**Product**
A free-standing home strength trainer loaded by elastic bands. The user presses, rows and squats against a bar, and pulls bands from anchors around the frame.

**Who and why**
- Home users up to 150 kg who want whole-body training without weight plates, mains power or fixings in wall or floor.

**Training targets**
- Bar resistance peaks at 900 N or more with our bands; the strongest pulls 400 N.
- At least 6 bar start heights, from 600 mm or lower to 1,100 mm or higher above the user's footing. Fine trim in steps of 80 mm or less.
- Bar rises to 1,800 mm or higher and can be parked there.
- At least 800 mm of clear grip.
- At least 18 band anchors, each holding 1,000 N steadily.
- One movable anchor per side, from 600 to 1,800 mm high, reaching 1,200 mm out from the centre.
- Settings change without tools; releasing one takes 40 N at most.

**Size and handling**
- Parked: 1,700 mm long, 1,500 mm wide, 2,300 mm high at most.
- Side anchors usable at chest height in a room 2,500 mm wide.
- 145 kg at most without accessories.
- No piece over 1,600 mm long to carry indoors.
- Levels on floors 7 mm out of true.
- Dry indoor use; sweat and dust.

**Must fit**
- Our pull-up attachment: four M10 bolts running front to back, in two columns 385 mm apart, at 1,968 and 2,025 mm high.
- Our 20 kg bench, hung on the frame when not in use.

**Making**
- 1,000 a year, by a contract tube and sheet-metal shop.
- Tube bends no tighter than three tube depths; mitres under 60 degrees.

The designer's answer:

**Keeping the band forces inside the frame**

Suppose the user stood on the floor and pressed 900 N. The bar is 1.22 m ahead of the rear feet, so the lifting moment is 1,100 Nm. A frame at the 145 kg limit with its weight at mid-base, 0.74 m from those feet, resists with 1,050 Nm, and tall posts at the back make that worse. The front would lift.

So the user stands on a steel deck that belongs to the frame. Band pull then runs from hand to foot through the frame, and nothing needs anchoring to the house.

The deck is three 3 mm panels with folded edges and welded ribs, 17 mm high. It lies on the floor until the feet raise it. Two rails of 80 x 40 x 3 flat-oval tube lie on top, 1,180 mm apart at the front, and step in to 705 mm at the uprights.

**A bar that moves without columns in the way**

A bar on vertical guides would need two columns about a metre ahead of the posts, where the user stands. Two levers pivoting near the posts leave that space clear.

The pivots are 1,075 mm high, and the bar is about 980 mm from them. Each lever has band spools at 573 and 724 mm. With 400 N on all four, pulling square, the bar resists with 2 x 400 x (573 + 724) / 980 = 1,060 N.

Straight levers would put the pivots 1,080 mm apart, and each post would have to come in 347.5 mm to meet the pull-up attachment. Cranking the levers out by 187.5 mm leaves the posts 160 mm to come in, in two 30-degree bends. The bar keeps 890 mm of grip.

With 1,000 N on the outer spool, a 70 x 30 x 3 lever bends at 1,000 x (724 - 130) / 7,000 mm³ = 85 MPa.

**Setting the start height**

A stop pin in a sector at the pivot could sit at most 85 mm out, the distance to the post. At 724 Nm it would take 8.5 kN.

Instead a slider runs at 45 degrees in a branch of the upright and carries two rollers under the lever, 123 to 147 mm from the pivot. A sprung plunger locks it in one of seven holes, 20 mm apart, and takes at most 5.5 kN under the same load. The bar starts between 503 and 1,220 mm above the deck.

The slider is 60 x 20 x 3 in S355. At the highest stop it bends at 3.9 kN x 185 mm / 4,570 mm³ = 158 MPa. Letting go of the bar doubles the load: with 400 N on both spools the plunger then presses with 7.9 kN. That is 270 MPa on a 3 mm wall; a 2 mm wall would see 404 MPa, above its 355 MPa yield.

The stop steps are up to 137 mm, too coarse alone. The bar therefore sits 200 mm out on sockets that index on discs with 18 holes. Each 20-degree step moves it 69 mm.

Overhead, a sprung bolt on each post drops into a tongue on the lever. Pins that work in pairs can be pulled and turned onto a rest, so one person frees them one after the other.

**Side anchors in a narrow room**

Each side gets an arm pivoting 1,397 mm high and 476 mm from the centre. A fixed arm that reached down to 600 mm would need 863 mm to its hook, and two of them held level would take 2,760 mm of room. A hook carrier that telescopes by 315 mm keeps the width to 2,270 mm when pushed in.

Eight index holes, 22.5 degrees apart, take the arm from upright to 157.5 degrees. Drawn out and level, 1,000 N at 933 mm puts 16.7 kN on the index pin, 56 mm from the pivot. The pin's full diameter fills 7 mm of the 8 mm bracket, so the hole sees 202 MPa. The pin bends at about 570 MPa, above the 490 that quenched and tempered C45 is sure to bear, so the plungers need a harder temper or a stronger steel; the model names only plain C45.

The same load puts 1,090 Nm into the post. A 5 mm pad wraps the post and leads it to the rounded edges, away from the flat 2.3 mm wall.

**Holding the posts up**

With an arm upright and drawn out, a forward pull of 1,000 N at 2,330 mm gives 2,270 Nm at the rail. The upright's own foot bolts, 112 mm apart, would see 20.3 kN. A brace landing 479 mm further forward cuts the couple to 4.7 kN.

Post and upright in one would be about 2 m long. They are spliced at 945 mm over an inner spigot, with bolted shells.

**Hooks and feet**

Twenty-one hooks of 10 mm hardened rod turn toward the pull, held by friction under a spring. Nineteen are screwed into rivet nuts; the two on the arms sit on bolted straps. Four hooks are on the left rail and five on the right. Each foot has a thumbwheel on an M8 screw with 8 mm of travel. The uprights also take a 50 mm peg at 560, 610 or 660 mm.

**What the shop makes and buys**

At 1,000 a year, stock tube and laser-cut sheet avoid large dies. Tubes are sawn, drilled in jigs and mandrel bent at 120 or 150 mm radius, at least three depths, and mitres are 45 degrees at most. Sheet is folded on a press brake. Pins, bosses and axles are turned. Weldments are MIG welded in jigs and powder coated with threads masked; sliding parts, hooks, pegs and the bar are plated.

Only pieces needed in thousands get tools: hook tabs are stamped; feet, caps, knobs and slider liners are moulded. Deck bolts pass 14 mm holes, which take up the pull of welding. Fasteners, weld nuts, rivet nuts, spring pins and bronze bushes are bought.

**Order of assembly**

Lay the decks, bolt on the rails and rear tube, then stand the uprights and fit their stops. Add braces and posts, close the splices, and bolt in the middle member, bench bar and top member. Hang the levers, fit the bar and its hand screws, then the pegs, swing arms and hooks. Level the feet.

**Check against the brief**

*Size.* Met: 1,545 x 1,340 mm, and 2,074 mm high with the bar parked and the feet right out, within 1,700 x 1,500 x 2,300. Room width is met at 2,270 mm of 2,500, and the longest piece at 1,452 mm of 1,600, a rail with its foot.

*Mass.* Missed: the pieces add up to about 152 kg, 7 over. Stouter hooks, brackets, sliders, posts and pads, needed for the 1,000 N anchors, cost that. Will you accept it, plus what the changes below add, or pay for a lighter deck?

*Bar.* Met (your limits in brackets): 1,060 N peak (900), seven start heights (6) from 503 to 1,220 mm (600 to 1,100), 69 mm trim (80), 890 mm of grip (800), parking at 2,031 mm above the deck (1,800).

*Side anchors.* Met: 535 to 2,330 mm high (600 to 1,800), 1,409 mm out (1,200).

*Hand forces.* Every setting changes by hand. The springs need 25 N at most, of 40; friction, above all in stop locks that bear the levers' weight, is to be worked out and tested.

*Levelling.* Met, 8 mm for 7.

*Sweat and dust.* To be tested: most steel is painted or plated outside, but springs are only blackened, and pins and pivots are not sealed. Whatever rusts or binds needs stainless springs or seals.

*Pull-up attachment and bench.* The attachment is met: sleeved holes stand at the given places. Two hangers, 180 mm apart, bear the bench's weight: at 100 N and 100 mm each, a hanger bends at about 190 MPa of 900 at the root of its thread. Whether the bench fits them must be checked on its drawing.

*150 kg user.* To be tested. The front panel would sag 9 mm between the rails, so it meets the floor first, at about 195 MPa of 235. On the rear panel the rib between the slanting rails is 960 mm long and reaches under both; at 700 mm, like the one behind it, it would stop 70 mm short of them.

*Anchors.* There are 21, so the count is met. The 1,000 N is to be tested on the hooks: I estimate 745 MPa in the open corner against 900, the least yield of tempered 42CrMo4 this thick. The arms miss it: I estimate local yielding where the arm's stub meets the post, with a slight lasting set. The pad there must go right round the post, its thickness worked out anew, and the arms' index pins need the stronger steel or temper named above.

*Standing free.* Met for bands with the user on the deck, as the pull closes through the frame and the user's weight stays between the feet; missed for a person hanging on an arm. Pulls by a user off the deck have yet to be worked out. A 150 kg person hanging on a drawn-out arm applies 1,500 N x 0.76 m = 1,150 Nm against about 920 Nm from the frame's weight, and can tip it. The arms are for bands only, but people will hang on them. The rear tube needs fold-out side feet that must be down before an arm unlocks and can't fold while one is out; their reach, and the arms' strength, must be worked out for this load.

*Dropped bar.* Missed: a bar released at band load puts the branch at an estimated 305 MPa of 355, but its weld to the upright, beside the slider's passage, still needs its own sum, and the stops are not rated for a bar dropped from a height. Each lever needs a damper to its upright that brakes a falling bar all the way down, since each millimetre of give at the stop would cost about 7 at the bar. It must be sized for a bar let go at the top of a press with 400 N on all four spools, then drop-tested.

The model that follows doesn't have these changes yet. Please hold its release until the dampers, side feet, stronger arms and stronger plungers are in; the weight waits only for your answer.

design.py (build123d, millimetres) builds the pieces and their assembly, and ends with product, the parts list, where each made piece names the folder of its shop programs. Its other words: bodies: what moves as one, the first standing still; joins: how the copies of a body hold; joints: a tree, each at 0 in the pose drawn; stops: copies that meet at the end of a range; loops: pins that close a linkage; followers: pushed along until they touch; springs: their two ends; order: each copy with the way it comes from, and how far; show: about six seconds of the product at work; carries: the load of its use; yearly: how many are made in a year; spec: the ratings, loads, sizes and flows of such a product. Part 1 of 3:

FILE: design.py
"""Band-loaded home training frame: deck, two braced posts, two levers with a bar, two swing arms, 21 band hooks."""
from collections import namedtuple
import math

from build123d import *

X, Y, Z, O = Vector(1, 0, 0), Vector(0, 1, 0), Vector(0, 0, 1), Vector(0, 0, 0)
Section = namedtuple("Section", "w h wall r", defaults=(0, None))  # flat oval or round, unless it has a corner radius
Bore = namedtuple("Bore", "at along d depth tap sink", defaults=(False, 0))
Bend = namedtuple("Bend", "feed angle radius turn", defaults=(0, 0, 0))  # feed, turn the stock, then bend
Rivet = namedtuple("Rivet", "thread d head length thread_at")  # a rivet nut with a small countersunk head
Pin = namedtuple("Pin", "d bore stem length floor reach travel spring")  # a sprung plunger, and the barrel that it reaches out of
PM = (-1, 1)


def sin(a): return math.sin(math.radians(a))
def cos(a): return math.cos(math.radians(a))
def tan(a): return math.tan(math.radians(a))


# Stock
RAIL_TUBE, UPRIGHT_TUBE, POST_TUBE = Section(80, 40, 3), Section(80, 40, 2.3), Section(40, 80, 2.3)
ARM_TUBE, BEAM_TUBE, SLIDER_TUBE, STOP_TUBE = Section(70, 30, 3), Section(30, 70, 3), Section(60, 20, 2), Section(60, 20, 3)
SOCKET_TUBE, SHANK_TUBE = Section(35, 35, 2, 4), Section(30, 30, 2, 4)
BAR_TUBE, BUFFER_TUBE, PEG_TUBE = Section(30, 30, 3), Section(30, 30, 2), Section(50, 50, 2)
BRACE_TUBE = Section(40, 40, 2)
SPIGOT_TUBE, RIB_TUBE, NUT_BAR = Section(75, 35, 2.5), Section(30, 14, 1.5, 3), Section(40, 10, 0, 0)
HALF, NOSE = RAIL_TUBE.h / 2, RAIL_TUBE.w / 2  # main tube: axis to flat, axis to nose
BEAM_HALF, BEAM_NOSE = ARM_TUBE.h / 2, ARM_TUBE.w / 2
SLIDER_HALF, SLIDER_NOSE = SLIDER_TUBE.h / 2, SLIDER_TUBE.w / 2
CLEAR_10, CLOSE_10, CLEAR_8, CLEAR_6, VENT = 11, 10.5, 9, 6.6, 20  # clearance holes for M10, M8 and M6
FLOAT_10 = 14  # a hole for M10 that takes up the pull of a welded rail
RIVET_6, RIVET_8 = Rivet(6, 9, 10, 12, 5), Rivet(8, 11, 12, 18, 9)
WASHER_T, NUT_FLATS, NUT_H, NUT_8_FLATS, NUT_8_H = 2, 16, 8.4, 13, 6.8  # M10 and M8
CROSS_PIN_D, CROSS_PIN_L = 3, 12  # spring pin ISO 8752
LOOSE, SLIP, TIGHT = 0.5, 0.2, 0.08  # a free fit; a piece welded into a hole; interference of a press fit
BUFFER_NOTCH, SOCKET_NOTCH, SHANK_NOTCH, ARM_NOTCH = 14, 12, 11, 21  # from the end of a notched tube to the axis that it sits on

# Base
DECK_T, DECK_TOP, DECK_W, DECK_GAP = 3, 17, 1220, 1
DECK_EDGES = (-1374, -1074, -644, -214)
RIB_L, RIB_Y, SHORT_RIB_L, SHORT_RIB_Y = 1200, (-1265, -1165, -955, -860, -765, -570), 700, -330
MEDIUM_RIB_L, MEDIUM_RIB_Y = 960, -450  # reaches under the slant rails
RAIL_X, POST_X, SLANT, CORNER_Y, RAIL_END_Y, REAR_Y, REAR_L = 590, 352.5, 50, -540, 72, 128, 1260
RAIL_Z, RAIL_TOP = DECK_TOP + HALF, DECK_TOP + 2 * HALF
SLANT_L = (RAIL_X - POST_X) / sin(SLANT)
KNEE_Y = CORNER_Y + SLANT_L * cos(SLANT)
DECK_BOLT_Y, SLANT_BOLT_AT, REAR_BOLT_Y = (-1220, -1100, -990, -715, -624), 209, -256
DECK_SLEEVE, DECK_SLEEVE_L, PILOT_HOLE = Section(18, 18, 2), 36, 12.5  # the hole takes the pilot of a DIN 929 nut
FLANGE_L, FLANGE_H, FLANGE_T, PAD_T, FLANGE_PITCH = 150, 40, 6, 10, 120
SHELL_T, SADDLE_L, SADDLE_LIP, SADDLE_PITCH = 2.5, 136, 45, (112, 24)
FOOT_NOSE, FOOT_SOCKET, FOOT_WALL, FOOT_KNEE, FOOT_RAKE, DRAFT = 40, 33, 3, 22, 12, 0.6
WHEEL_X, WHEEL_Z, WHEEL_D, WHEEL_H, WINDOW_W = 20, 37, 40, 9, 42
FOOT_TRAVEL, FOOT_THREAD, FOOT_PITCH, FOOT_TOP_D, FOOT_PIN_AT, FOOT_FIX = 8, 8, 1.25, 6, 4, 16
FOOT_TIP_D, FOOT_TIP_Z, FOOT_NECK_Z, FOOT_NECK, FOOT_NUT_SEAT_D = 3, 6, 8, (6.2, 4), 21
FOOT_PAD_D, FOOT_PAD_H, PAD_LIP, PAD_PLATE_D, PAD_PLATE_T = 28, 11, 7, 20, 3
WINDOW_Z = WHEEL_Z - FOOT_TRAVEL
FOOT_NUT_Z, FOOT_SEAT_H = WINDOW_Z - FOOT_WALL - NUT_8_H, FOOT_TRAVEL + 2
RAIL_START_Y = DECK_EDGES[0] + FOOT_NOSE

# Uprights, posts and braces
SPLICE_Z, SPLICE_L, SPLICE_WRAP, SPIGOT_L, CROSS_BOLT_DZ, LONG_BOLT_DZ = 945, 144, 175, 160, 45, 57
PLUG_WELD_D, PLUG_WELD_DZ = 8, 22  # holes through which the spigot is welded in
SLIT_W, SLIT_AT = 5, 12  # the spigot's slit clears the seams of upright and post, and closes to suit their bore
TOP_X, TOP_Z, CRANK_Z, POST_CRANK, BEND_R = 192.5, 2050, 1246, 30, 150
BRACE_AT, BRACE_LEAN, BRACE_R = 95, 35, 120
PEG_Z, PEG_HOLE, PEG_PIN, PEG_PIN_L, PEG_L, COLLAR_D, COLLAR_T = (560, 610, 660), 26, 25, 95, 147, 60, 4
PEG_ROOT, PEG_POINT = 10, 15
KEEPER_ROD, KEEPER_DROP, KEEPER_TIP = Section(8, 8), 70, NOSE + 2  # level, its tip passes the upright; turned down, it lies on the flat
SLEEVE_TUBE, SLEEVE_HOLE, SLEEVE_L, SLEEVE_Z = Section(15, 15, 2), 15.5, 86, (1968, 2025)
SLEEVE_SHIFT = (SLEEVE_HOLE - SLEEVE_TUBE.w) / 2  # a sleeve is welded where it lies against its hole
CAP_T, CAP_PLUG, CAP_WALL, BARB, BARBS = 3, 12, 2.5, 0.6, 3

# Cross members
CROSS_Y, CROSS_PLATE_T, CROSS_PITCH = 150, 5, (70, 48)
TOP_FACE_Y, TOP_LOW, TOP_HIGH, TOP_T, TOP_LIP, TOP_TAB, TOP_BOLT_Z, TOP_NUT_L = -27, 1938, 2032, 4, 25, 45, (1955, 2005), 80
BENCH_Z, BENCH_PLATE_L, BENCH_PITCH = 1797, 160, 122
HANGER_ROD, HANGER_X, HANGER_UP, HANGER_DROP, HANGER_REACH, HANGER_R, HANGER_THREAD = Section(10, 10), 90, 16, 85, 100, 15, 105

# Levers
PIVOT_Y, PIVOT_Z, LEVER_LOW, LEVER_REST, LEVER_PARKED = -125, 1075, -36.5, 7.5, 81  # on the lowest stop, on the highest, on the buffer
CLEVIS_W, CLEVIS_H, CHEEK_T, CHEEK_LIP, CHEEK_NOSE, LIP_AHEAD, BACK_T = 100, 80, 4, 19, 35, 15, 10
SPACER_Y, SPACER_T, SPACER_H, SPACER_TAB = -27, 5, 60, 50
CLEVIS_GAP, BOSS_D, BOSS_L, AXLE_BORE, AXLE_SHORT, AXLE_PLAY = CLEVIS_W - 2 * CHEEK_T, 50, 83.5, 10.2, 0.8, 0.05
AXLE_D, BOSS_BORE, PIVOT_BUSH_L, PIVOT_BUSH_RIM, PIVOT_BUSH_T = 25, 32, 25, 39, 3.5  # flanged bush ISO 2795
LEVER_OUT, LEVER_CRANK, LEVER_TAIL, LEVER_BEND_AT, LEVER_TIP, DISC_AT = 187.5, 35, 45, 188, 825, 783
SPOOL_AT, SPOOL_D, SPOOL_L, SPOOL_DISC_D, SPOOL_DISC_T, SPOOL_SEAT = (573, 724), 30, 87, 65, 5, 20
SPOOL_TAP_L, AXLE_TAP_L = 14, 17  # M8
STOP_PLATE, STOP_PLATE_R, STOP_PAD_T, STOP_PLATE_AT = (85, 70, 4), 5, 5, 147
TONGUE_AT, TONGUE_W, TONGUE_TOP_W, TONGUE_T, TONGUE_FOOT, TONGUE_KNEE, TONGUE_TOP = 118, 60, 45, 4, 20, 22, 135
TONGUE_SET, TONGUE_LEAN, TONGUE_FLARE, TONGUE_TIP, TONGUE_SLOT, TONGUE_SCREWS = 12, 25, 30, 15, (16, 28), ((7, 0), (-9, -16), (-9, 16))
CATCH_Y, CATCH_Z, CATCH_D, CATCH_PROUD, CATCH_BEVEL = -26, 1210, 22, 2.5, 40
BUFFER_Z, BUFFER_H, BUFFER_R = 1226, 20, 4

# Bar and its index discs
DISC_D, DISC_T, DISC_RING, DISC_HOLES, DISC_FLANGE_D, DISC_FLANGE_T, DISC_SCREW_R, BAR_TILT = 200, 5, 86, 18, 125, 8, 50, 10
HUB_D, HUB_L = 40, 50
JOURNAL, BUSH_D, BUSH_L, BUSH_RIM, BUSH_T, END_PLAY = 20, 26, 15, 34, 2, 0.5
SOCKET_L, HAND_SCREW_AT, BAR_AT, SHANK_L = 175, 140, 200, 88
HEAD_D, HEAD_OUT, HEAD_IN, BAR_COLLAR_L = 35, 24, 20, 35
BAR_PLUG_L, BAR_THREAD, BAR_THREAD_L, BAR_TAP_L = 20, 20, 24, 28  # M20
DISC_FACE = DISC_FLANGE_T + DISC_T
SOCKET_IN = BEAM_HALF + DISC_FACE + WASHER_T + END_PLAY + BUSH_T + HUB_L / 2  # from the lever's axis to the socket's
BAR_HALF = POST_X + LEVER_OUT - SOCKET_IN - HEAD_IN

# Index pins, catches, locks and hand screws
PIN_SPRING = dict(wire=0.9, outer=10, active_coils=8, free_length=38, fitted_length=28)
LOCK_SPRING = dict(wire=0.8, outer=8.5, active_coils=7, free_length=26, fitted_length=18)
BAR_PIN, LOCK_PIN = Pin(11.8, 12, 7, 60, 15, 11, 12.5, PIN_SPRING), Pin(9.8, 10, 6, 34, 3, 8, 8, LOCK_SPRING)
CATCH_PIN, ARM_PIN = BAR_PIN._replace(d=12, bore=12.3), BAR_PIN._replace(length=100, floor=3, travel=11)
PIN_HOLE, LOCK_HOLE, PIN_GAP, BARREL_D, LONG_BARREL_D, STEM_THREAD, STEM_THREAD_L, INSERT_D = 12.3, 10.5, 2, 20, 22, 5, 10, 6
REST_W, REST_DEPTH = 4, 1  # slot and groove for the cross pin that holds a plunger out
STEM_RELIEF, LOCK_RELIEF, ROLLER_RELIEF, BAR_RELIEF = (3.8, 2), (13.7, 3), (6.2, 2), (16.4, 4)  # diameter and width
PULL_KNOB_D, PULL_KNOB_L, HAND_KNOB_D, HAND_KNOB_L, KNOB_WALL = 50, 24, 55, 12, 3
LOCK_KNOB_D, LOCK_KNOB_L, LOCK_SKIRT, LOCK_THREAD, LOCK_PITCH, LOCK_FLATS, NUT_BOSS_D, NUT_BOSS_L = 40, 27, 12, 16, 1.5, 18, 22, 12
STUD_D, STUD_PITCH, STUD_L, DOG_D, DOG_L, DOG_HOLE, STUD_HOLE = 12, 1.75, 20, 9, 6, 9.5, 13
CORNER_BOSS_D, CORNER_BOSS_AT, CORNER_BOSS_L = 20, 17, 20

# Lever stops, measured along the branch from the upright's axis
BRANCH_Z, BRANCH_RISE, BRANCH_L, STOP_LOCK_AT, STOP_PITCH, STOP_HOLES = 735, 45, 224, 197, 20, 7
PASSAGE = (92, 22)  # lets the slider into the upright
LINER_L, LINER_T, LINER_RIM, LINER_PLAY, LINER_GAP, BUTTON_D, BUTTON_H = 124, 1.6, 2.5, 0.25, 16, 8, 2.5
LIMIT_AT, LIMIT_D, LIMIT_SLOT = 14, 6, 7  # a screw in a slot ends a slider's travel at its last hole
ROLLER_D, ROLLER_W, ROLLER_BORE, ROLLER_UP, ROLLER_SPAN, ROLLER_AXLE_D, ROLLER_THREAD_L, END_T = 32, 20, 14, 15, 24, 25, 13, 3
STOP_TRAVEL = STOP_PITCH * (STOP_HOLES - 1)
STOP_START = STOP_TRAVEL + SLIDER_NOSE - (NOSE - UPRIGHT_TUBE.wall) / cos(BRANCH_RISE)
ROLLER_AT = ((PIVOT_Z - BRANCH_Z) * cos(LEVER_REST) + PIVOT_Y * sin(LEVER_REST) - BEAM_NOSE - STOP_PLATE[2] - STOP_PAD_T - ROLLER_D / 2
             - ROLLER_UP * cos(BRANCH_RISE - LEVER_REST)) / sin(BRANCH_RISE - LEVER_REST)
STOP_END = ROLLER_AT - ROLLER_AXLE_D / 2 - END_T

# Swing arms, measured along the arm from its pivot
ARM_X, ARM_Z, ARM_L, ARM_LOCK_AT, ARM_SWING, CARRIER_END, CARRIER_PITCH, CARRIER_HOLES = 476, 1397, 549, 518, 173.3, 653, 45, 8
BRACKET_T, BRACKET_R, BRACKET_BACK, BRACKET_BEND, BRACKET_ROOT, BRACKET_EAR = 8, 70, 40, 15, 12, 38
INDEX_R, INDEX_STEP, INDEX_HOLES = 56, 22.5, 8
STUB_PAD_L, STUB_PAD_LIP, STUB_PAD_T = 130, 60, 5  # the pad leads the arm's moment into the post's noses
STUB_VENT, STUB_VENT_AT = 8, 30  # lets the air out in welding
FORK_Z, FORK_T, FORK_H, FORK_GAP, FORK_L = 1773, 4, 30, 74, 50
PARK_ROD, PARK_L, PARK_GRIP, PARK_R, PARK_PLAY = Section(8, 8), 118, 30, 12, 1
STRAP_T, STRAP_LEG, STRAP_BOLT_Y, STRAP_PITCH, CARRIER_HOOK_AT = 2, 37, 5, 16, 618
CARRIER_START = INDEX_R + LONG_BARREL_D / 2 + 2
CARRIER_TRAVEL = CARRIER_PITCH * (CARRIER_HOLES - 1)
PARK_X = ARM_X + BEAM_HALF + (PARK_ROD.w + PARK_PLAY) / 2
FORK_X = ARM_X - BEAM_HALF - FORK_T

# Band hooks
HOOK_ROD, HOOK_W, HOOK_LEG, HOOK_R, HOOK_CORNER, HOOK_MOUTH, HOOK_TAIL = Section(10, 10), 70, 40, 15, 75, 20, 10
HOOK_SHANK, HOOK_THREAD_L = 61, 18
HOOK_TUBE, HOOK_BORE, HOOK_SLEEVE_L = Section(16, 16, 3), 10.5, 30
HOOK_SPACER = (10.5, 16, 8)  # bore, diameter, length: too long to slip round the bend
TAB, TAB_R, TAB_PITCH, HOOK_SWING = (30, 60, 5), 4, 34, 85
HOOK_SPRING = dict(wire=1.6, outer=14.5, active_coils=3, free_length=18, fitted_length=12)
RAIL_HOOK_Y, FIFTH_HOOK_Y = (-1270, -1040, -810, -580), -670
REAR_HOOK_X, CROSS_HOOK_X, TOP_HOOK_X, TOP_HOOK_Z, UPRIGHT_HOOK_Z, CHEEK_HOOK_Y = 173, 156, 78, 1984, 335, 10
HOOK_AXIS = TAB[2] + HOOK_TUBE.w / 2
HOOK_HEEL = HOOK_R - HOOK_W / 2
HOOK_COLLAR = HOOK_HEEL - 2.2  # where the spacer seats on the first bend
HOOK_SEAT = HOOK_COLLAR + HOOK_SPACER[2] + HOOK_SLEEVE_L
TAB_X = HOOK_SEAT - HOOK_SLEEVE_L / 2


# Places. Everything is laid out on the right side; a left copy is its mirror image.
def at(origin, z=Z, x=None):
    return Plane(origin, x_dir=x, z_dir=z).location


def flip(v, side=-1):
    v = Vector(v)
    return Vector(side * v.X, v.Y, v.Z)


def left(place):
    return at(flip(place.position), flip(place.z_axis.direction), flip(place.x_axis.direction))


def both(*places):
    return [left(p) for p in places] + list(places)


def lifted(places, by):
    return [p * Pos(0, 0, by) for p in places]


def grid(dx, dy):
    return [(i * dx / 2, j * dy / 2) for i in PM for j in PM]


def hook_screws(hook):
    return [hook * Pos(TAB_X, k * TAB_PITCH / 2) for k in PM]


def rivet_holes(*places, wall=3, rivet=RIVET_6):
    return [Bore(p.position, -p.z_axis.direction, rivet.d, wall, sink=rivet.head) for p in places]


def hook_holes(*hooks, wall=3):
    return rivet_holes(*[p for h in hooks for p in hook_screws(h)], wall=wall, rivet=RIVET_8)


def through(point, along, d, across):
    return Bore(Vector(point) - along * across / 2, along, d, across)


def crank(lead, offset, angle, length):
    """Two opposite bends that set a tube over by the offset."""
    slope = (offset - 2 * BEND_R * (1 - cos(angle))) / sin(angle)
    return [Bend(lead, angle, BEND_R), Bend(slope, angle, BEND_R, 180),
            Bend(length - lead - slope * cos(angle) - 2 * BEND_R * sin(angle))]


# Features
def outline(w, h, r=None, mode=Mode.ADD):
    if r is not None:
        return RectangleRounded(w, h, r, mode=mode) if r else Rectangle(w, h, mode=mode)
    return Circle(w / 2, mode=mode) if w == h else SlotOverall(max(w, h), min(w, h), rotation=90 * (h > w), mode=mode)


def profile(stock):
    with BuildSketch() as sketch:
        outline(stock.w, stock.h, stock.r)
        if stock.wall:
            outline(stock.w - 2 * stock.wall, stock.h - 2 * stock.wall, stock.r and stock.r - stock.wall, Mode.SUBTRACT)
    return sketch.sketch


def tube(stock, start, end, mitres=(0, 0)):
    extrude(Plane.XY.offset(start - stock.w) * profile(stock), end - start + 2 * stock.w)
    for z, mitre, keep in zip((start, end), mitres, (Keep.TOP, Keep.BOTTOM)):
        split(bisect_by=Plane((0, 0, z), z_dir=(-sin(mitre), 0, cos(mitre))), keep=keep)


def bend(stock, bends, start):
    """Sweeps the stock from the start along its z; the first bend goes toward its x."""
    here, path = start, []
    for b in bends:
        if b.feed:
            path.append(Edge.make_line(here.position, (here := here * Pos(0, 0, b.feed)).position))
        if b.angle:
            arc = [here * Rot(0, 0, b.turn) * Pos(b.radius, 0) * Rot(0, k * b.angle / 2, 0) * Pos(-b.radius, 0) for k in range(3)]
            path.append(Edge.make_three_point_arc(*[p.position for p in arc]))
            here = arc[-1]
    sweep(start * profile(stock), Wire(path))


def fold(t, width, start, *folds):
    """A strip of sheet; its folds have an inside radius of one thickness unless they say otherwise."""
    bend(Section(t, width, 0, 0), [b._replace(radius=(b.radius or t) + t / 2) for b in folds], start)


def drill(bores):
    for b in bores:
        with Locations(at(b.at, b.along)):
            Cylinder(b.d / 2, b.depth, align=(Align.CENTER, Align.CENTER, Align.MIN), mode=Mode.SUBTRACT)
            if b.sink:
                Cone(b.sink / 2, b.d / 2, (b.sink - b.d) / 2, align=(Align.CENTER, Align.CENTER, Align.MIN), mode=Mode.SUBTRACT)


def turn(*corners):
    """Revolves a half section about z; corners are (diameter, z)."""
    with BuildSketch(Plane.XZ) as sketch:
        Polygon(*[(d / 2, z) for d, z in corners], align=None)
    revolve(sketch.sketch, Axis.Z)


def drafted(w, h, z, depth, angle=DRAFT, mode=Mode.ADD):
    with BuildSketch(Plane.XY.offset(z)) as sketch:
        outline(w, h)
    extrude(sketch.sketch, depth, taper=angle, mode=mode)


def taper(depth):
    return 2 * depth * tan(DRAFT)


def tapped_hole(d, pitch, top, depth):
    """Corners of a blind tapped hole in the top face, from its mouth down to the drill's point."""
    core, floor = round(d - pitch, 1), top - depth - 3 * pitch
    return [(d, top), (d, top - depth), (core, top - depth), (core, floor), (0, floor - core / 2 / tan(59))]


# Base
SLANT_WAY = Vector(-sin(SLANT), cos(SLANT), 0)
FRONT_RAIL = at((RAIL_X, 0, RAIL_Z), Y, -X)
SLANT_RAIL = at((RAIL_X, CORNER_Y, RAIL_Z), SLANT_WAY, Z.cross(SLANT_WAY))
REAR_RAIL = at((POST_X, 0, RAIL_Z), Y, -X)
DECK_BOLTS = [*[Pos(RAIL_X, y, RAIL_TOP) for y in DECK_BOLT_Y], Pos(SLANT_RAIL.position + SLANT_WAY * SLANT_BOLT_AT + Z * HALF),
              Pos(POST_X, REAR_BOLT_Y, RAIL_TOP)]
SADDLES = [at(SLANT_RAIL.position + SLANT_WAY * BRACE_AT + Z * HALF, Z, SLANT_WAY), at((POST_X, 0, RAIL_TOP), Z, Y)]


def deck(k):
    front, back = DECK_EDGES[k] + DECK_GAP / 2, DECK_EDGES[k + 1] - DECK_GAP / 2
    lip = DECK_TOP - 2 * DECK_T
    fold(DECK_T, DECK_W, at((0, front + DECK_T / 2, 0), Z, Y), Bend(lip, 90), Bend(back - front - 4 * DECK_T, 90), Bend(lip))
    drill([Bore(p.position, -Z, PILOT_HOLE, RAIL_TOP) for p in both(*DECK_BOLTS) if front < p.position.Y < back])


def make_front_deck():
    with BuildPart() as part:
        deck(0)
        with BuildSketch(), Locations(*[(k * RAIL_X, DECK_EDGES[0]) for k in PM]):
            RectangleRounded(2 * (NOSE + 2 * FOOT_WALL), 2 * (FOOT_NOSE + FOOT_SOCKET + FOOT_WALL), DECK_T)
        extrude(amount=DECK_TOP, mode=Mode.SUBTRACT)
    return part.part


def make_middle_deck():
    with BuildPart() as part:
        deck(1)
    return part.part

def make_rear_deck():
    step = HALF * tan(SLANT / 2)
    with BuildPart() as part:
        deck(2)
        with BuildSketch():
            Polygon((DECK_W / 2, CORNER_Y + step), (DECK_W / 2, 0), (POST_X + HALF, 0), (POST_X + HALF, KNEE_Y + step), align=None)
            mirror(about=Plane.YZ)
        extrude(amount=DECK_TOP, mode=Mode.SUBTRACT)
    return part.part


def make_rib(length=RIB_L):
    with BuildPart() as part:
        tube(RIB_TUBE, -length / 2, length / 2)
    return part.part


def make_medium_rib(): return make_rib(MEDIUM_RIB_L)
def make_short_rib(): return make_rib(SHORT_RIB_L)


def saddle_holes(z):
    return [through((x, 0, z + dz), -Y, CLEAR_10, 2 * HALF) for dz, x in grid(*SADDLE_PITCH)]


def sleeve_holes(*along):
    return [hole for z in along for hole in (Bore((0, -HALF, z), Y, DECK_SLEEVE.w + LOOSE, RAIL_TUBE.wall),
                                             Bore((0, HALF, z), -Y, FLOAT_10, RAIL_TUBE.wall))]

FRONT_RAIL_CUT = (RAIL_TUBE, RAIL_START_Y, CORNER_Y, (0, -SLANT / 2))
SLANT_RAIL_CUT = (RAIL_TUBE, 0, SLANT_L, (SLANT / 2, SLANT / 2))
REAR_RAIL_CUT = (RAIL_TUBE, KNEE_Y, RAIL_END_Y, (-SLANT / 2, 0))
FRONT_RAIL_HOLES = (sleeve_holes(*DECK_BOLT_Y)
                    + hook_holes(*[at((0, HALF, y), Y, X) for y in RAIL_HOOK_Y]) + rivet_holes(at((0, -HALF, RAIL_START_Y + FOOT_FIX), -Y)))
RIGHT_RAIL_HOLES = FRONT_RAIL_HOLES + hook_holes(at((0, HALF, FIFTH_HOOK_Y), Y, -X))
SLANT_RAIL_HOLES = saddle_holes(BRACE_AT) + sleeve_holes(SLANT_BOLT_AT)
REAR_RAIL_HOLES = saddle_holes(0) + sleeve_holes(REAR_BOLT_Y)
REAR_TUBE_HOLES = (hook_holes(*[at((0, HALF, k * REAR_HOOK_X), Y, -k * Z) for k in PM])
                   + rivet_holes(*[at((0, -HALF, k * (REAR_L / 2 - FOOT_FIX)), -Y) for k in PM])
                   + [Bore((NOSE, 0, k * POST_X + j * FLANGE_PITCH / 2), -X, CLEAR_10, 5) for k in PM for j in PM])
NUT_PLATE_HOLES = [Bore((x, NUT_BAR.h / 2, z), -Y, 10, NUT_BAR.h, True) for z, x in grid(*SADDLE_PITCH)]
REAR_PAD_HOLES = [Bore((k * FLANGE_PITCH / 2, 0, PAD_T), -Z, 10, PAD_T, True) for k in PM]


def make_right_front_rail(holes=RIGHT_RAIL_HOLES):
    with BuildPart() as part:
        tube(*FRONT_RAIL_CUT)
        drill(holes)
    return part.part


def make_left_front_rail(): return mirror(make_right_front_rail(FRONT_RAIL_HOLES), Plane.XZ)


def make_right_slant_rail():
    with BuildPart() as part:
        tube(*SLANT_RAIL_CUT)
        drill(SLANT_RAIL_HOLES)
    return part.part


def make_left_slant_rail(): return mirror(make_right_slant_rail(), Plane.XZ)


def make_right_rear_rail():
    with BuildPart() as part:
        tube(*REAR_RAIL_CUT)
        drill(REAR_RAIL_HOLES)
    return part.part


def make_left_rear_rail(): return mirror(make_right_rear_rail(), Plane.XZ)


def make_rear_tube():
    with BuildPart() as part:
        tube(RAIL_TUBE, -REAR_L / 2, REAR_L / 2)
        drill(REAR_TUBE_HOLES)
    return part.part


def make_nut_plate():
    with BuildPart() as part:
        tube(NUT_BAR, -SADDLE_L / 2, SADDLE_L / 2)
        drill(NUT_PLATE_HOLES)
    return part.part


def make_bolt_sleeve():  # keeps a through bolt from crushing the tube
    with BuildPart() as part:
        tube(SLEEVE_TUBE, -2 * HALF, 0)
    return part.part


def make_deck_sleeve():  # stands under the rail's top wall and is welded in from below, short of the underside
    with BuildPart() as part:
        tube(DECK_SLEEVE, -DECK_SLEEVE_L, 0)
    return part.part


def make_rail_flange():
    with BuildPart() as part:
        with BuildSketch():
            RectangleRounded(FLANGE_L, FLANGE_H, 5)
            with GridLocations(FLANGE_PITCH, 0, 2, 1):
                Circle(FLOAT_10 / 2, mode=Mode.SUBTRACT)
        extrude(amount=FLANGE_T)
    return part.part


def make_rear_pad():
    with BuildPart() as part:
        with BuildSketch():
            RectangleRounded(FLANGE_L, FLANGE_H, 5)
        extrude(amount=PAD_T)
        drill(REAR_PAD_HOLES)
    return part.part


def foot_body(inset):
    """The foot's outside, or its hollow one wall further in; x points away from the tube's end."""
    half, top = NOSE + FOOT_WALL - inset, RAIL_TOP + FOOT_WALL - inset
    nose, heel, lean = FOOT_NOSE - inset, inset - FOOT_SOCKET, tan(DRAFT)
    with BuildPart() as part:
        with BuildSketch(Plane.YZ):
            with Locations((0, RAIL_Z)):
                outline(2 * half, 2 * (top - RAIL_Z))
            Polygon((-half - RAIL_Z * lean, 0), (half + RAIL_Z * lean, 0), (half, RAIL_Z), (-half, RAIL_Z), align=None)
        extrude(amount=FOOT_NOSE, both=True)
        with BuildSketch(Plane.XZ):
            Polygon((heel, 0), (nose, 0), (nose - FOOT_KNEE * lean, FOOT_KNEE), (nose - FOOT_RAKE, top), (heel + top * lean, top), align=None)
        extrude(amount=2 * NOSE, both=True, mode=Mode.INTERSECT)
    return part.part


def foot_chambers():
    # Hollows that open downward: the pad's well with its nut seat, one on each side and one under the tube
    well = WINDOW_Z - FOOT_WALL - FOOT_SEAT_H
    with BuildPart() as part:
        with BuildSketch(), Locations((FOOT_WALL, WINDOW_W / 2 + FOOT_WALL)):
            Rectangle(FOOT_NOSE, NOSE, align=Align.MIN)
        extrude(amount=RAIL_TOP, taper=DRAFT)
        mirror(about=Plane.XZ)
        with BuildSketch(), Locations((-FOOT_SOCKET, 0)):
            Rectangle(FOOT_SOCKET, 2 * (NOSE + FOOT_WALL), align=(Align.MIN, Align.CENTER))
        extrude(amount=RAIL_Z - 14, taper=DRAFT)
        with BuildSketch(Plane.YZ), Locations((0, RAIL_Z)):
            outline(2 * (NOSE + FOOT_WALL), 2 * (HALF + FOOT_WALL))
        extrude(amount=-FOOT_SOCKET, mode=Mode.SUBTRACT)
        add(foot_body(FOOT_WALL), mode=Mode.INTERSECT)
        with BuildSketch(), Locations((WHEEL_X, 0)):
            Rectangle(2 * (WHEEL_X - FOOT_WALL), WINDOW_W)
        extrude(amount=well, taper=DRAFT)
        with BuildSketch(Plane.XY.offset(well)), Locations((WHEEL_X, 0)):
            Rectangle(2 * (WHEEL_X - FOOT_WALL) - 1, WINDOW_W - 1)
            Circle(FOOT_NUT_SEAT_D / 2, mode=Mode.SUBTRACT)
            for angle in (0, 90):
                Rectangle(WINDOW_W, FOOT_WALL, angle, mode=Mode.SUBTRACT)
        extrude(amount=FOOT_SEAT_H, taper=DRAFT)
        with BuildSketch(Plane.XY.offset(well)), Locations((WHEEL_X, 0)):
            RegularPolygon((NUT_8_FLATS - TIGHT) / 2, 6, major_radius=False)
        extrude(amount=FOOT_SEAT_H)
        with Locations((WHEEL_X, 0, WINDOW_Z - FOOT_WALL / 2)):
            Cylinder(CLEAR_8 / 2, FOOT_WALL)
        with Locations((-FOOT_FIX, 0, DECK_TOP - FOOT_WALL / 2)):
            Cylinder(CLEAR_6 / 2, FOOT_WALL)
    return part.part


def foot_openings():
    """Hollows that open toward the tube: its socket."""
    with BuildPart() as part:
        with BuildSketch(Plane.YZ), Locations((0, RAIL_Z + LOOSE / 2)):
            outline(RAIL_TUBE.w + LOOSE, RAIL_TUBE.h + LOOSE)
        extrude(amount=-FOOT_SOCKET)
        with BuildSketch(Plane.XY.offset(WINDOW_Z)):
            Trapezoid(WINDOW_W, FOOT_NOSE, 90 - DRAFT, rotation=-90, align=(Align.CENTER, Align.MIN))
        extrude(amount=WHEEL_H + FOOT_TRAVEL)
        with BuildSketch(Plane.YZ), Locations((0, WHEEL_Z + WHEEL_H + FOOT_WALL)):
            Rectangle(WINDOW_W, RAIL_TOP - 1 - WHEEL_Z - WHEEL_H - FOOT_WALL, align=(Align.CENTER, Align.MIN))
        extrude(amount=FOOT_NOSE - FOOT_RAKE - 2, taper=DRAFT)
    return part.part


def make_foot():
    with BuildPart() as part:
        add(foot_body(0))
        add([foot_chambers(), foot_openings()], mode=Mode.SUBTRACT)
        with BuildSketch(Plane.XY.offset(RAIL_TOP + FOOT_WALL)), Locations((-FOOT_SOCKET, 0)):
            Ellipse(FOOT_NOSE + 2, 30)
        extrude(amount=-0.8, mode=Mode.SUBTRACT)
    return part.part


def fluted(d, height, flutes, flute_d, z=0):
    with BuildSketch(Plane.XY.offset(z)) as sketch:
        Circle(d / 2)
        with PolarLocations(d / 2 + flute_d / 4, flutes, 180 / flutes):
            Circle(flute_d / 2, mode=Mode.SUBTRACT)
    extrude(sketch.sketch, height, taper=DRAFT)


def knob_hollow(d, height, bore, z=0):
    """Cores a knob from below, leaving a skirt and a hub."""
    with BuildSketch(Plane.XY.offset(z)) as sketch:
        Circle(d / 2 - KNOB_WALL - 1)
        Circle(bore / 2 + KNOB_WALL, mode=Mode.SUBTRACT)
    extrude(sketch.sketch, height - KNOB_WALL, taper=DRAFT, mode=Mode.SUBTRACT)


WHEEL_HOLES = [Bore((-WHEEL_D / 2, 0, FOOT_PIN_AT), X, CROSS_PIN_D, (WHEEL_D + CROSS_PIN_L) / 2 + 2)]
FOOT_SCREW_HOLES = [through((0, 0, WHEEL_Z + FOOT_PIN_AT), X, CROSS_PIN_D, FOOT_TOP_D)]


def make_thumbwheel(holes=WHEEL_HOLES):
    with BuildPart() as part:
        fluted(WHEEL_D, WHEEL_H, 20, 4)
        knob_hollow(WHEEL_D, WHEEL_H, FOOT_TOP_D)
        drafted(FOOT_TOP_D + SLIP, FOOT_TOP_D + SLIP, 0, WHEEL_H, -DRAFT, Mode.SUBTRACT)
        drill(holes)
    return part.part


def make_foot_screw():  # its top is pinned to the thumbwheel; its small tip turns on the plate in the pad
    (neck, width), top, d = FOOT_NECK, WHEEL_Z + WHEEL_H - 0.5, FOOT_THREAD
    with BuildPart() as part:
        turn((0, FOOT_TIP_Z), (FOOT_TIP_D, FOOT_TIP_Z), (d, FOOT_TIP_Z + 1), (d, FOOT_NECK_Z), (neck, FOOT_NECK_Z), (neck, FOOT_NECK_Z + width),
             (d, FOOT_NECK_Z + width), (d, WHEEL_Z - 0.5), (d - 1, WHEEL_Z), (FOOT_TOP_D, WHEEL_Z), (FOOT_TOP_D, top - 0.5),
             (FOOT_TOP_D - 1, top), (0, top))
        drill(FOOT_SCREW_HOLES)
    return part.part


def make_pad_plate():
    with BuildPart() as part:
        with BuildSketch():
            Circle(PAD_PLATE_D / 2)
        extrude(amount=-PAD_PLATE_T)
    return part.part


def make_foot_pad():  # origin at the screw's tip; its lip hangs loose in the screw's neck, so that it stands still on the floor
    room, roof, top = FOOT_THREAD + 2 * SLIP, FOOT_NECK_Z - FOOT_TIP_Z + LOOSE, FOOT_PAD_H - FOOT_TIP_Z
    with BuildPart() as part:
        turn((0, -FOOT_TIP_Z), (FOOT_PAD_D, -FOOT_TIP_Z), (FOOT_PAD_D - taper(FOOT_PAD_H), top), (PAD_LIP, top), (PAD_LIP, roof), (room, roof),
             (room, 0), (0, 0))
        add(make_pad_plate(), mode=Mode.SUBTRACT)
    return part.part


# Uprights and lever stops
COLUMN = at((POST_X, 0, 0), Z, Y)  # x to the rear, y inward
BRANCH_WAY = Vector(0, -cos(BRANCH_RISE), sin(BRANCH_RISE))
BRANCH = at((POST_X, 0, BRANCH_Z), BRANCH_WAY, BRANCH_WAY.cross(X))
PASSAGE_Z = BRANCH_Z + (NOSE - UPRIGHT_TUBE.wall / 2) * tan(BRANCH_RISE)


def splice_holes(z, *ways):
    return [hole for k in ways for hole in (through((0, 0, z + k * CROSS_BOLT_DZ), Y, CLEAR_10, 2 * HALF),
                                            through((0, 0, z + k * LONG_BOLT_DZ), X, CLEAR_10, 2 * NOSE))]


def telescope_holes(length, limit):
    """In the outer tube: for the buttons of the liners, and for the limit screw."""
    return [through((0, 0, length - LINER_L / 2), X, BUTTON_D + SLIP, ARM_TUBE.w), Bore((0, BEAM_HALF, limit), -Y, LIMIT_D, ARM_TUBE.wall, True)]


def limit_slot(length, middle):
    with BuildSketch(Plane.XZ) as sketch, Locations((0, middle)):
        SlotOverall(length, LIMIT_SLOT, rotation=90)
    extrude(sketch.sketch, -SLIDER_HALF, mode=Mode.SUBTRACT)


UPRIGHT_CUT = (UPRIGHT_TUBE, RAIL_TOP + SHELL_T, SPLICE_Z)
UPRIGHT_HOLES = (splice_holes(SPLICE_Z, -1) + [through((0, 0, z), Y, PEG_HOLE, 2 * HALF) for z in PEG_Z]
                 + [through((0, 0, SPLICE_Z - PLUG_WELD_DZ), Y, PLUG_WELD_D, 2 * HALF)]
                 + hook_holes(at((0, HALF, UPRIGHT_HOOK_Z), Y, Z), wall=UPRIGHT_TUBE.wall))
SPIGOT_HOLES = splice_holes(0, -1, 1)
BRANCH_CUT = (ARM_TUBE, (HALF + math.sqrt(HALF**2 - BEAM_HALF**2) + LOOSE) / cos(BRANCH_RISE), BRANCH_L, (BRANCH_RISE, 0))  # blunt tips to weld on
BRANCH_HOLES = [through((0, 0, HALF / cos(BRANCH_RISE)), Vector(cos(BRANCH_RISE), 0, sin(BRANCH_RISE)), 2 * HALF, 160),
                Bore((0, -BEAM_HALF, STOP_LOCK_AT), Y, NUT_BOSS_D, ARM_TUBE.wall), *telescope_holes(BRANCH_L, STOP_START + LIMIT_AT)]
STOP_SLOT = (STOP_TRAVEL + LIMIT_D, STOP_START + LIMIT_AT + STOP_TRAVEL / 2)
STOP_SLIDER_HOLES = [through((0, 0, STOP_LOCK_AT + k * STOP_PITCH), Y, LOCK_HOLE, STOP_TUBE.h) for k in range(STOP_HOLES)]


def saddle(length, t=SHELL_T, lip=SADDLE_LIP):
    fold(t, length, at((0, 0, t / 2), Y, -Z), Bend(NOSE - HALF, lip, HALF))
    mirror(about=Plane.XZ)


def make_saddle():
    with BuildPart() as part:
        saddle(SADDLE_L)
        with GridLocations(*SADDLE_PITCH, 2, 2):
            Hole(CLEAR_10 / 2)
        Hole(VENT / 2)
    return part.part


def make_right_upright():
    with BuildPart() as part:
        tube(*UPRIGHT_CUT)
        drill(UPRIGHT_HOLES)
        with BuildSketch(Plane.YZ), Locations((0, PASSAGE_Z)):
            SlotOverall(*PASSAGE, rotation=90)
        extrude(amount=-NOSE, mode=Mode.SUBTRACT)
    return part.part


def make_left_upright(): return mirror(make_right_upright(), Plane.XZ)


def make_spigot():
    with BuildPart() as part:
        tube(SPIGOT_TUBE, -SPIGOT_L / 2, SPIGOT_L / 2)
        drill(SPIGOT_HOLES)
        with Locations((SLIT_AT, SPIGOT_TUBE.h / 2)):
            Box(SLIT_W, SPIGOT_TUBE.h, SPIGOT_L, mode=Mode.SUBTRACT)
    return part.part


def make_right_branch():
    with BuildPart() as part:
        tube(*BRANCH_CUT)
        drill(BRANCH_HOLES)
    return part.part


def make_left_branch(): return mirror(make_right_branch(), Plane.XZ)


def make_stop_slider():
    with BuildPart() as part:
        tube(STOP_TUBE, STOP_START, STOP_END)
        drill(STOP_SLIDER_HOLES)
        limit_slot(*STOP_SLOT)
    return part.part


def make_slider_end():
    with BuildPart() as part:
        with BuildSketch():
            outline(SLIDER_TUBE.w, SLIDER_TUBE.h)
        extrude(amount=END_T)
    return part.part


ROLLER_SHOULDER = ROLLER_SPAN / 2 + ROLLER_W + 2 * END_PLAY


def make_roller_axle():
    (relief, width), end, journal = ROLLER_RELIEF, ROLLER_SHOULDER + ROLLER_THREAD_L, ROLLER_BORE - 0.15
    with BuildPart() as part:
        turn((0, 0), (ROLLER_AXLE_D, 0), (ROLLER_AXLE_D, ROLLER_SPAN / 2), (journal, ROLLER_SPAN / 2), (journal, ROLLER_SHOULDER),
             (relief, ROLLER_SHOULDER), (relief, ROLLER_SHOULDER + width), (8, ROLLER_SHOULDER + width), (8, end - 0.8), (6.4, end), (0, end))
        mirror(about=Plane.XY)
    return part.part


def make_roller():
    with BuildPart() as part:
        turn((ROLLER_BORE, 0), (ROLLER_D, 0), (ROLLER_D, ROLLER_W), (ROLLER_BORE, ROLLER_W))
    return part.part


def arch(r, start, end):
    """A drafted block along y, whose round top is concentric with a slider's nose."""
    centre, foot = SLIDER_NOSE - SLIDER_HALF, LINER_GAP / 2
    side = [(r * cos(DRAFT), centre + r * sin(DRAFT)), (r / cos(DRAFT) + (centre - foot) * tan(DRAFT), foot)]
    with BuildPart() as part:
        with BuildSketch(Plane.XZ.offset(-start)):
            with BuildLine():
                legs = Polyline(*side, *[(-x, z) for x, z in side[::-1]])
                ThreePointArc(legs @ 1, (0, centre + r), legs @ 0)
            make_face()
        extrude(amount=start - end)
        with BuildSketch(Plane.XY.offset(foot)), Locations((0, (start + end) / 2)):
            Rectangle(ARM_TUBE.w, end - start)
        extrude(amount=BEAM_NOSE, taper=DRAFT, mode=Mode.INTERSECT)
    return part.part


def liner_hollow(): return arch(SLIDER_HALF + LINER_PLAY, -LINER_L - 1, LINER_RIM + 1)


def make_liner():
    """Half a sleeve, z toward its nose, y out of the tube. The slider keeps its button in the tube's hole; the halves leave room for the seam."""
    nose = SLIDER_NOSE + LINER_PLAY + LINER_T
    with BuildPart() as part:
        add([arch(SLIDER_HALF + LINER_PLAY + LINER_T, -LINER_L, LINER_RIM / 2), arch(BEAM_HALF, 0, LINER_RIM)])
        add(liner_hollow(), mode=Mode.SUBTRACT)
        with Locations((0, -LINER_L / 2, nose - 1)):
            Cylinder(BUTTON_D / 2, BUTTON_H + 1, align=(Align.CENTER, Align.CENTER, Align.MIN))
        with Locations((0, ARM_LOCK_AT - ARM_L)):
            Hole(LOCK_HOLE / 2 + LOOSE)
    return part.part


def make_nut_boss():
    with BuildPart() as part:
        turn((LOCK_THREAD, 0), (NUT_BOSS_D - SLIP, 0), (NUT_BOSS_D - SLIP, NUT_BOSS_L), (LOCK_THREAD, NUT_BOSS_L))
    return part.part


def make_hand_stud():  # knurled where the knob is moulded on
    top = STUD_L + HAND_KNOB_L - KNOB_WALL
    with BuildPart() as part:
        turn((0, -DOG_L), (DOG_D - 2, -DOG_L), (DOG_D, 1 - DOG_L), (DOG_D, 0), (STUD_D - 1, 0), (STUD_D, 0.5), (STUD_D, top), (0, top))
    return part.part


def make_lock_knob():
    """Origin on its insert; the skirt hangs over the barrel."""
    with BuildPart() as part:
        fluted(LOCK_KNOB_D, LOCK_KNOB_L, 12, 6, -LOCK_SKIRT)
        knob_hollow(LOCK_KNOB_D, LOCK_KNOB_L, INSERT_D, -LOCK_SKIRT)
        drill([Bore(O, -Z, LOCK_FLATS, LOCK_SKIRT), Bore(O, Z, INSERT_D, STEM_THREAD_L),
               Bore(O, Z, STEM_THREAD, LOCK_KNOB_L - LOCK_SKIRT - KNOB_WALL)])
    return part.part


def make_hand_knob():
    with BuildPart() as part:
        fluted(HAND_KNOB_D, HAND_KNOB_L, 8, 6)
        knob_hollow(HAND_KNOB_D, HAND_KNOB_L, STUD_D)
        drill([Bore(O, Z, STUD_D, HAND_KNOB_L - KNOB_WALL), Bore(Z * HAND_KNOB_L, -Z, 2 * STUD_D, 1)])
    return part.part

# Pegs
PEG = at((POST_X - HALF - LOOSE, 0, PEG_Z[-1]), -X, (0, cos(KEEPER_DROP), -sin(KEEPER_DROP)))
KEEPER_R = HALF + LOOSE + (COLLAR_T + KEEPER_ROD.w) / 2
KEEPER_BEND_AT = (NOSE + (KEEPER_ROD.w + SLIP) / 2) / cos(KEEPER_DROP) - KEEPER_R
KEEPER_START = at((PEG_TUBE.w / 2, 0, COLLAR_T + KEEPER_ROD.w / 2), X, -Z)
KEEPER_BENDS = [Bend(KEEPER_BEND_AT - PEG_TUBE.w / 2, 180, KEEPER_R), Bend(KEEPER_BEND_AT - KEEPER_TIP)]


def make_peg_pin():
    tip = PEG_ROOT - PEG_PIN_L
    with BuildPart() as part:
        turn((0, tip), (6, tip), (PEG_PIN, tip + PEG_POINT), (PEG_PIN, PEG_ROOT), (0, PEG_ROOT))
    return part.part

def make_peg_collar():
    with BuildPart() as part:
        with BuildSketch():
            Circle(COLLAR_D / 2)
            Circle((PEG_PIN + SLIP) / 2, mode=Mode.SUBTRACT)
        extrude(amount=COLLAR_T)
    return part.part


def make_peg_barrel():
    with BuildPart() as part:
        tube(PEG_TUBE, COLLAR_T, PEG_L)
    return part.part


def make_peg_keeper():
    with BuildPart() as part:
        bend(KEEPER_ROD, KEEPER_BENDS, KEEPER_START)
    return part.part


def make_cap(stock):  # its soft barbs are drawn unsqueezed, into the tube's wall
    over, less, pitch = 2 * (BARB - stock.wall), 2 * (stock.wall + CAP_WALL), CAP_PLUG / BARBS
    with BuildPart() as part:
        with BuildSketch():
            outline(stock.w, stock.h)
        extrude(amount=CAP_T)
        fillet(part.edges().group_by(Axis.Z)[-1], 1.5)
        for k in range(BARBS):
            drafted(stock.w + over, stock.h + over, -k * pitch, -pitch, 10)
        drafted(stock.w - less, stock.h - less, -CAP_PLUG, CAP_PLUG, mode=Mode.SUBTRACT)
    return part.part


def make_post_cap(): return make_cap(POST_TUBE)
def make_lever_cap(): return make_cap(BEAM_TUBE)
def make_carrier_cap(): return make_cap(SLIDER_TUBE)
def make_peg_cap(): return make_cap(PEG_TUBE)


# Posts and braces
POST_IN = POST_X - TOP_X
POST_START = at((0, 0, SPLICE_Z), Z, Y)
POST_BENDS = crank(CRANK_Z - SPLICE_Z, POST_IN, POST_CRANK, TOP_Z - SPLICE_Z)
BENCH_BOLT_Z = [BENCH_Z + k * BENCH_PITCH / 2 for k in PM]
POST_HOLES = (splice_holes(SPLICE_Z, 1) + [through((CATCH_Y, 0, CATCH_Z), Y, CATCH_D, 2 * HALF)]
              + [through((0, POST_IN, z), Y, SLEEVE_HOLE, 2 * HALF) for z in BENCH_BOLT_Z]
              + [through((0, POST_IN, z), X, SLEEVE_HOLE, 2 * NOSE) for z in SLEEVE_Z]
              + [Bore((0, POST_IN + HALF, z), -Y, CLEAR_10, POST_TUBE.wall) for z in TOP_BOLT_Z])
TOP_NUT_Z = sum(TOP_BOLT_Z) / 2
TOP_NUT_HOLES = [Bore((0, NUT_BAR.h / 2, z - TOP_NUT_Z), -Y, 10, NUT_BAR.h, True) for z in TOP_BOLT_Z]
SHELL_HOLES = [Bore((NOSE + SHELL_T, k * LONG_BOLT_DZ, -HALF), -X, CLEAR_10, 5) for k in PM]
BRACE_FOOT = SADDLES[0].position + Z * SHELL_T
BRACE_RUN = -BRACE_FOOT.Y / sin(BRACE_LEAN)
BRACE_KNEE = BRACE_R * tan(BRACE_LEAN / 2)
BRACE_BENDS = [Bend(SPLICE_Z - BRACE_FOOT.Z - BRACE_RUN * cos(BRACE_LEAN) - BRACE_KNEE, BRACE_LEAN, BRACE_R),
               Bend(BRACE_RUN - BRACE_KNEE - BRACE_R, 90, BRACE_R, 90), Bend(BRACE_FOOT.X - POST_X - HALF - SHELL_T - BRACE_R)]
POST_SLOPE = Vector(-sin(POST_CRANK), 0, cos(POST_CRANK))
POST_FACE = POST_SLOPE.cross(-Y)
STUB_X = POST_X - (ARM_Z - CRANK_Z - BEND_R * tan(POST_CRANK / 2)) * tan(POST_CRANK) + (HALF + STUB_PAD_T) / cos(POST_CRANK)
STUB_CUT = (RAIL_TUBE, 0, ARM_X - BRACKET_BACK - STUB_X, (-POST_CRANK, 0))
OUTRIGGER_L = FORK_X - TOP_X - HALF
BUFFER_Y = PIVOT_Y + BEAM_NOSE / sin(LEVER_PARKED) - (BUFFER_Z - BUFFER_TUBE.w / 2 + BUFFER_R - PIVOT_Z) / tan(LEVER_PARKED)
BUFFER_CUT = (BUFFER_TUBE, BUFFER_NOTCH, -BUFFER_Y - BUFFER_H - (NOSE - HALF))
BUFFER_HOLES = [through(O, X, 2 * HALF, 2 * NOSE)]


def make_right_post():
    with BuildPart() as part:
        bend(POST_TUBE, POST_BENDS, POST_START)
        drill(POST_HOLES)
    return part.part


def make_left_post(): return mirror(make_right_post(), Plane.XZ)


def make_right_brace():
    with BuildPart() as part:
        bend(BRACE_TUBE, BRACE_BENDS, Location())
    return part.part


def make_left_brace(): return mirror(make_right_brace(), Plane.XZ)


def make_splice_shell():
    with BuildPart() as part:
        fold(SHELL_T, SPLICE_L, at((HALF - NOSE, 0, SHELL_T / 2), X, -Z), Bend(2 * (NOSE - HALF), SPLICE_WRAP, HALF))
        drill([Bore((0, y, 0), Z, d, SHELL_T) for y, d in ((-CROSS_BOLT_DZ, CLEAR_10), (0, VENT), (CROSS_BOLT_DZ, CLEAR_10))])
        drill(SHELL_HOLES)
    return part.part


def make_top_sleeve():  # stays open, for the bolts of the pull-up attachment that is sold apart
    with BuildPart() as part:
        tube(SLEEVE_TUBE, -SLEEVE_L / 2, SLEEVE_L / 2)
    return part.part


def make_top_nut_plate():
    with BuildPart() as part:
        tube(NUT_BAR, -TOP_NUT_L / 2, TOP_NUT_L / 2)
        drill(TOP_NUT_HOLES)
    return part.part


CHEEK_HOOK_HOLES = hook_holes(at((CHEEK_HOOK_Y - PIVOT_Y, -TAB_X, 0), -Z, Y), wall=CHEEK_T)
CLEVIS_BACK_HOLES = [Bore((x, y, BACK_T), -Z, 10, BACK_T, True) for x, y in grid(*CROSS_PITCH)]


def make_cheek(holes=()):
    """Origin on the pivot, x to the rear, lips toward the post."""
    web, back = CLEVIS_H - 4 * CHEEK_T, NOSE - PIVOT_Y
    with BuildPart() as part:
        fold(CHEEK_T, back + LIP_AHEAD, at(((back - LIP_AHEAD) / 2, 0, CHEEK_T / 2), Y, Z), Bend(web / 2, 90), Bend(CHEEK_LIP - 2 * CHEEK_T))
        mirror(about=Plane.XZ)
        with BuildSketch():
            RectangleRounded(2 * CHEEK_NOSE, web, 18)
        extrude(amount=CHEEK_T)
        Hole(CLEAR_10 / 2)
        with Locations((SPACER_Y - PIVOT_Y, 0)):
            Box(SPACER_T + LOOSE, SPACER_TAB + LOOSE, 2 * CHEEK_T, mode=Mode.SUBTRACT)
        drill(holes)
    return part.part


def make_hook_cheek(): return make_cheek(CHEEK_HOOK_HOLES)


def make_clevis_spacer():
    post = math.sqrt(HALF**2 - (SPACER_Y + SPACER_T / 2 + NOSE - HALF) ** 2)
    with BuildPart() as part:
        with BuildSketch(), Locations((post, 0)):
            Rectangle(CLEVIS_GAP / 2 - post, SPACER_H, align=(Align.MIN, Align.CENTER))
            Rectangle(CLEVIS_W / 2 - post - 1, SPACER_TAB, align=(Align.MIN, Align.CENTER))
        extrude(amount=SPACER_T / 2, both=True)
    return part.part


def make_clevis_back():
    with BuildPart() as part:
        with BuildSketch():
            RectangleRounded(CLEVIS_W, CLEVIS_H, 2 * CHEEK_T)
        extrude(amount=BACK_T)
        drill(CLEVIS_BACK_HOLES)
    return part.part


def make_buffer_stem():
    with BuildPart() as part:
        tube(*BUFFER_CUT)
        drill(BUFFER_HOLES)
    return part.part


def make_buffer():  # its plug is drawn unsqueezed, into the stem's wall
    plug = BUFFER_TUBE.w + 2 * (BARB - BUFFER_TUBE.wall)
    with BuildPart() as part:
        turn((14, -CAP_PLUG), (plug - 2 * BARB, -CAP_PLUG), (plug, 0), (BUFFER_TUBE.w, 0), (BUFFER_TUBE.w, BUFFER_H), (0, BUFFER_H),
             (0, BUFFER_H - 8), (12, BUFFER_H - 8))
        fillet(part.edges().group_by(Axis.Z)[-1], BUFFER_R)
    return part.part


def make_stub_pad():
    with BuildPart() as part:
        saddle(STUB_PAD_L, STUB_PAD_T, STUB_PAD_LIP)
        Hole(VENT / 2)
    return part.part


STUB_HOLES = [Bore((NOSE, 0, STUB_CUT[2] - STUB_VENT_AT), -X, STUB_VENT, 5)]


def make_stub():
    with BuildPart() as part:
        tube(*STUB_CUT)
        drill(STUB_HOLES)
    return part.part


BRACKET_HOLES = [Bore(p.position - Z * (CLEVIS_GAP / 2 + BRACKET_T), Z, PIN_HOLE, BRACKET_T)
                 for p in PolarLocations(INDEX_R, INDEX_HOLES, -90, INDEX_HOLES * INDEX_STEP)]


def make_right_index_bracket(holes=BRACKET_HOLES):
    """Origin on the arm's pivot, z to the rear, y down; the front cheek has the index holes."""
    leg = BRACKET_BACK - BRACKET_T - BRACKET_BEND - BRACKET_ROOT
    with BuildPart() as part:
        fold(BRACKET_T, 2 * BRACKET_R, at((BRACKET_T / 2 - BRACKET_BACK, 0, 0), Z, X),
             Bend(CLEVIS_GAP / 2 - BRACKET_BEND, 90, BRACKET_BEND), Bend(leg))
        mirror(about=Plane.XY)
        for z, r in ((-CLEVIS_GAP / 2 - BRACKET_T, BRACKET_R), (CLEVIS_GAP / 2, BRACKET_EAR)):
            with BuildSketch(Plane.XY.offset(z)):
                Circle(r)
                split(bisect_by=Plane.YZ)
                Rectangle(BRACKET_ROOT, 2 * r, align=(Align.MAX, Align.CENTER))
            extrude(amount=BRACKET_T)
        Hole(CLOSE_10 / 2)
        drill(holes)
    return part.part


def make_left_index_bracket(): return mirror(make_right_index_bracket(), Plane.XZ)


def make_outrigger():
    with BuildPart() as part:
        tube(SLIDER_TUBE, 0, OUTRIGGER_L)
    return part.part
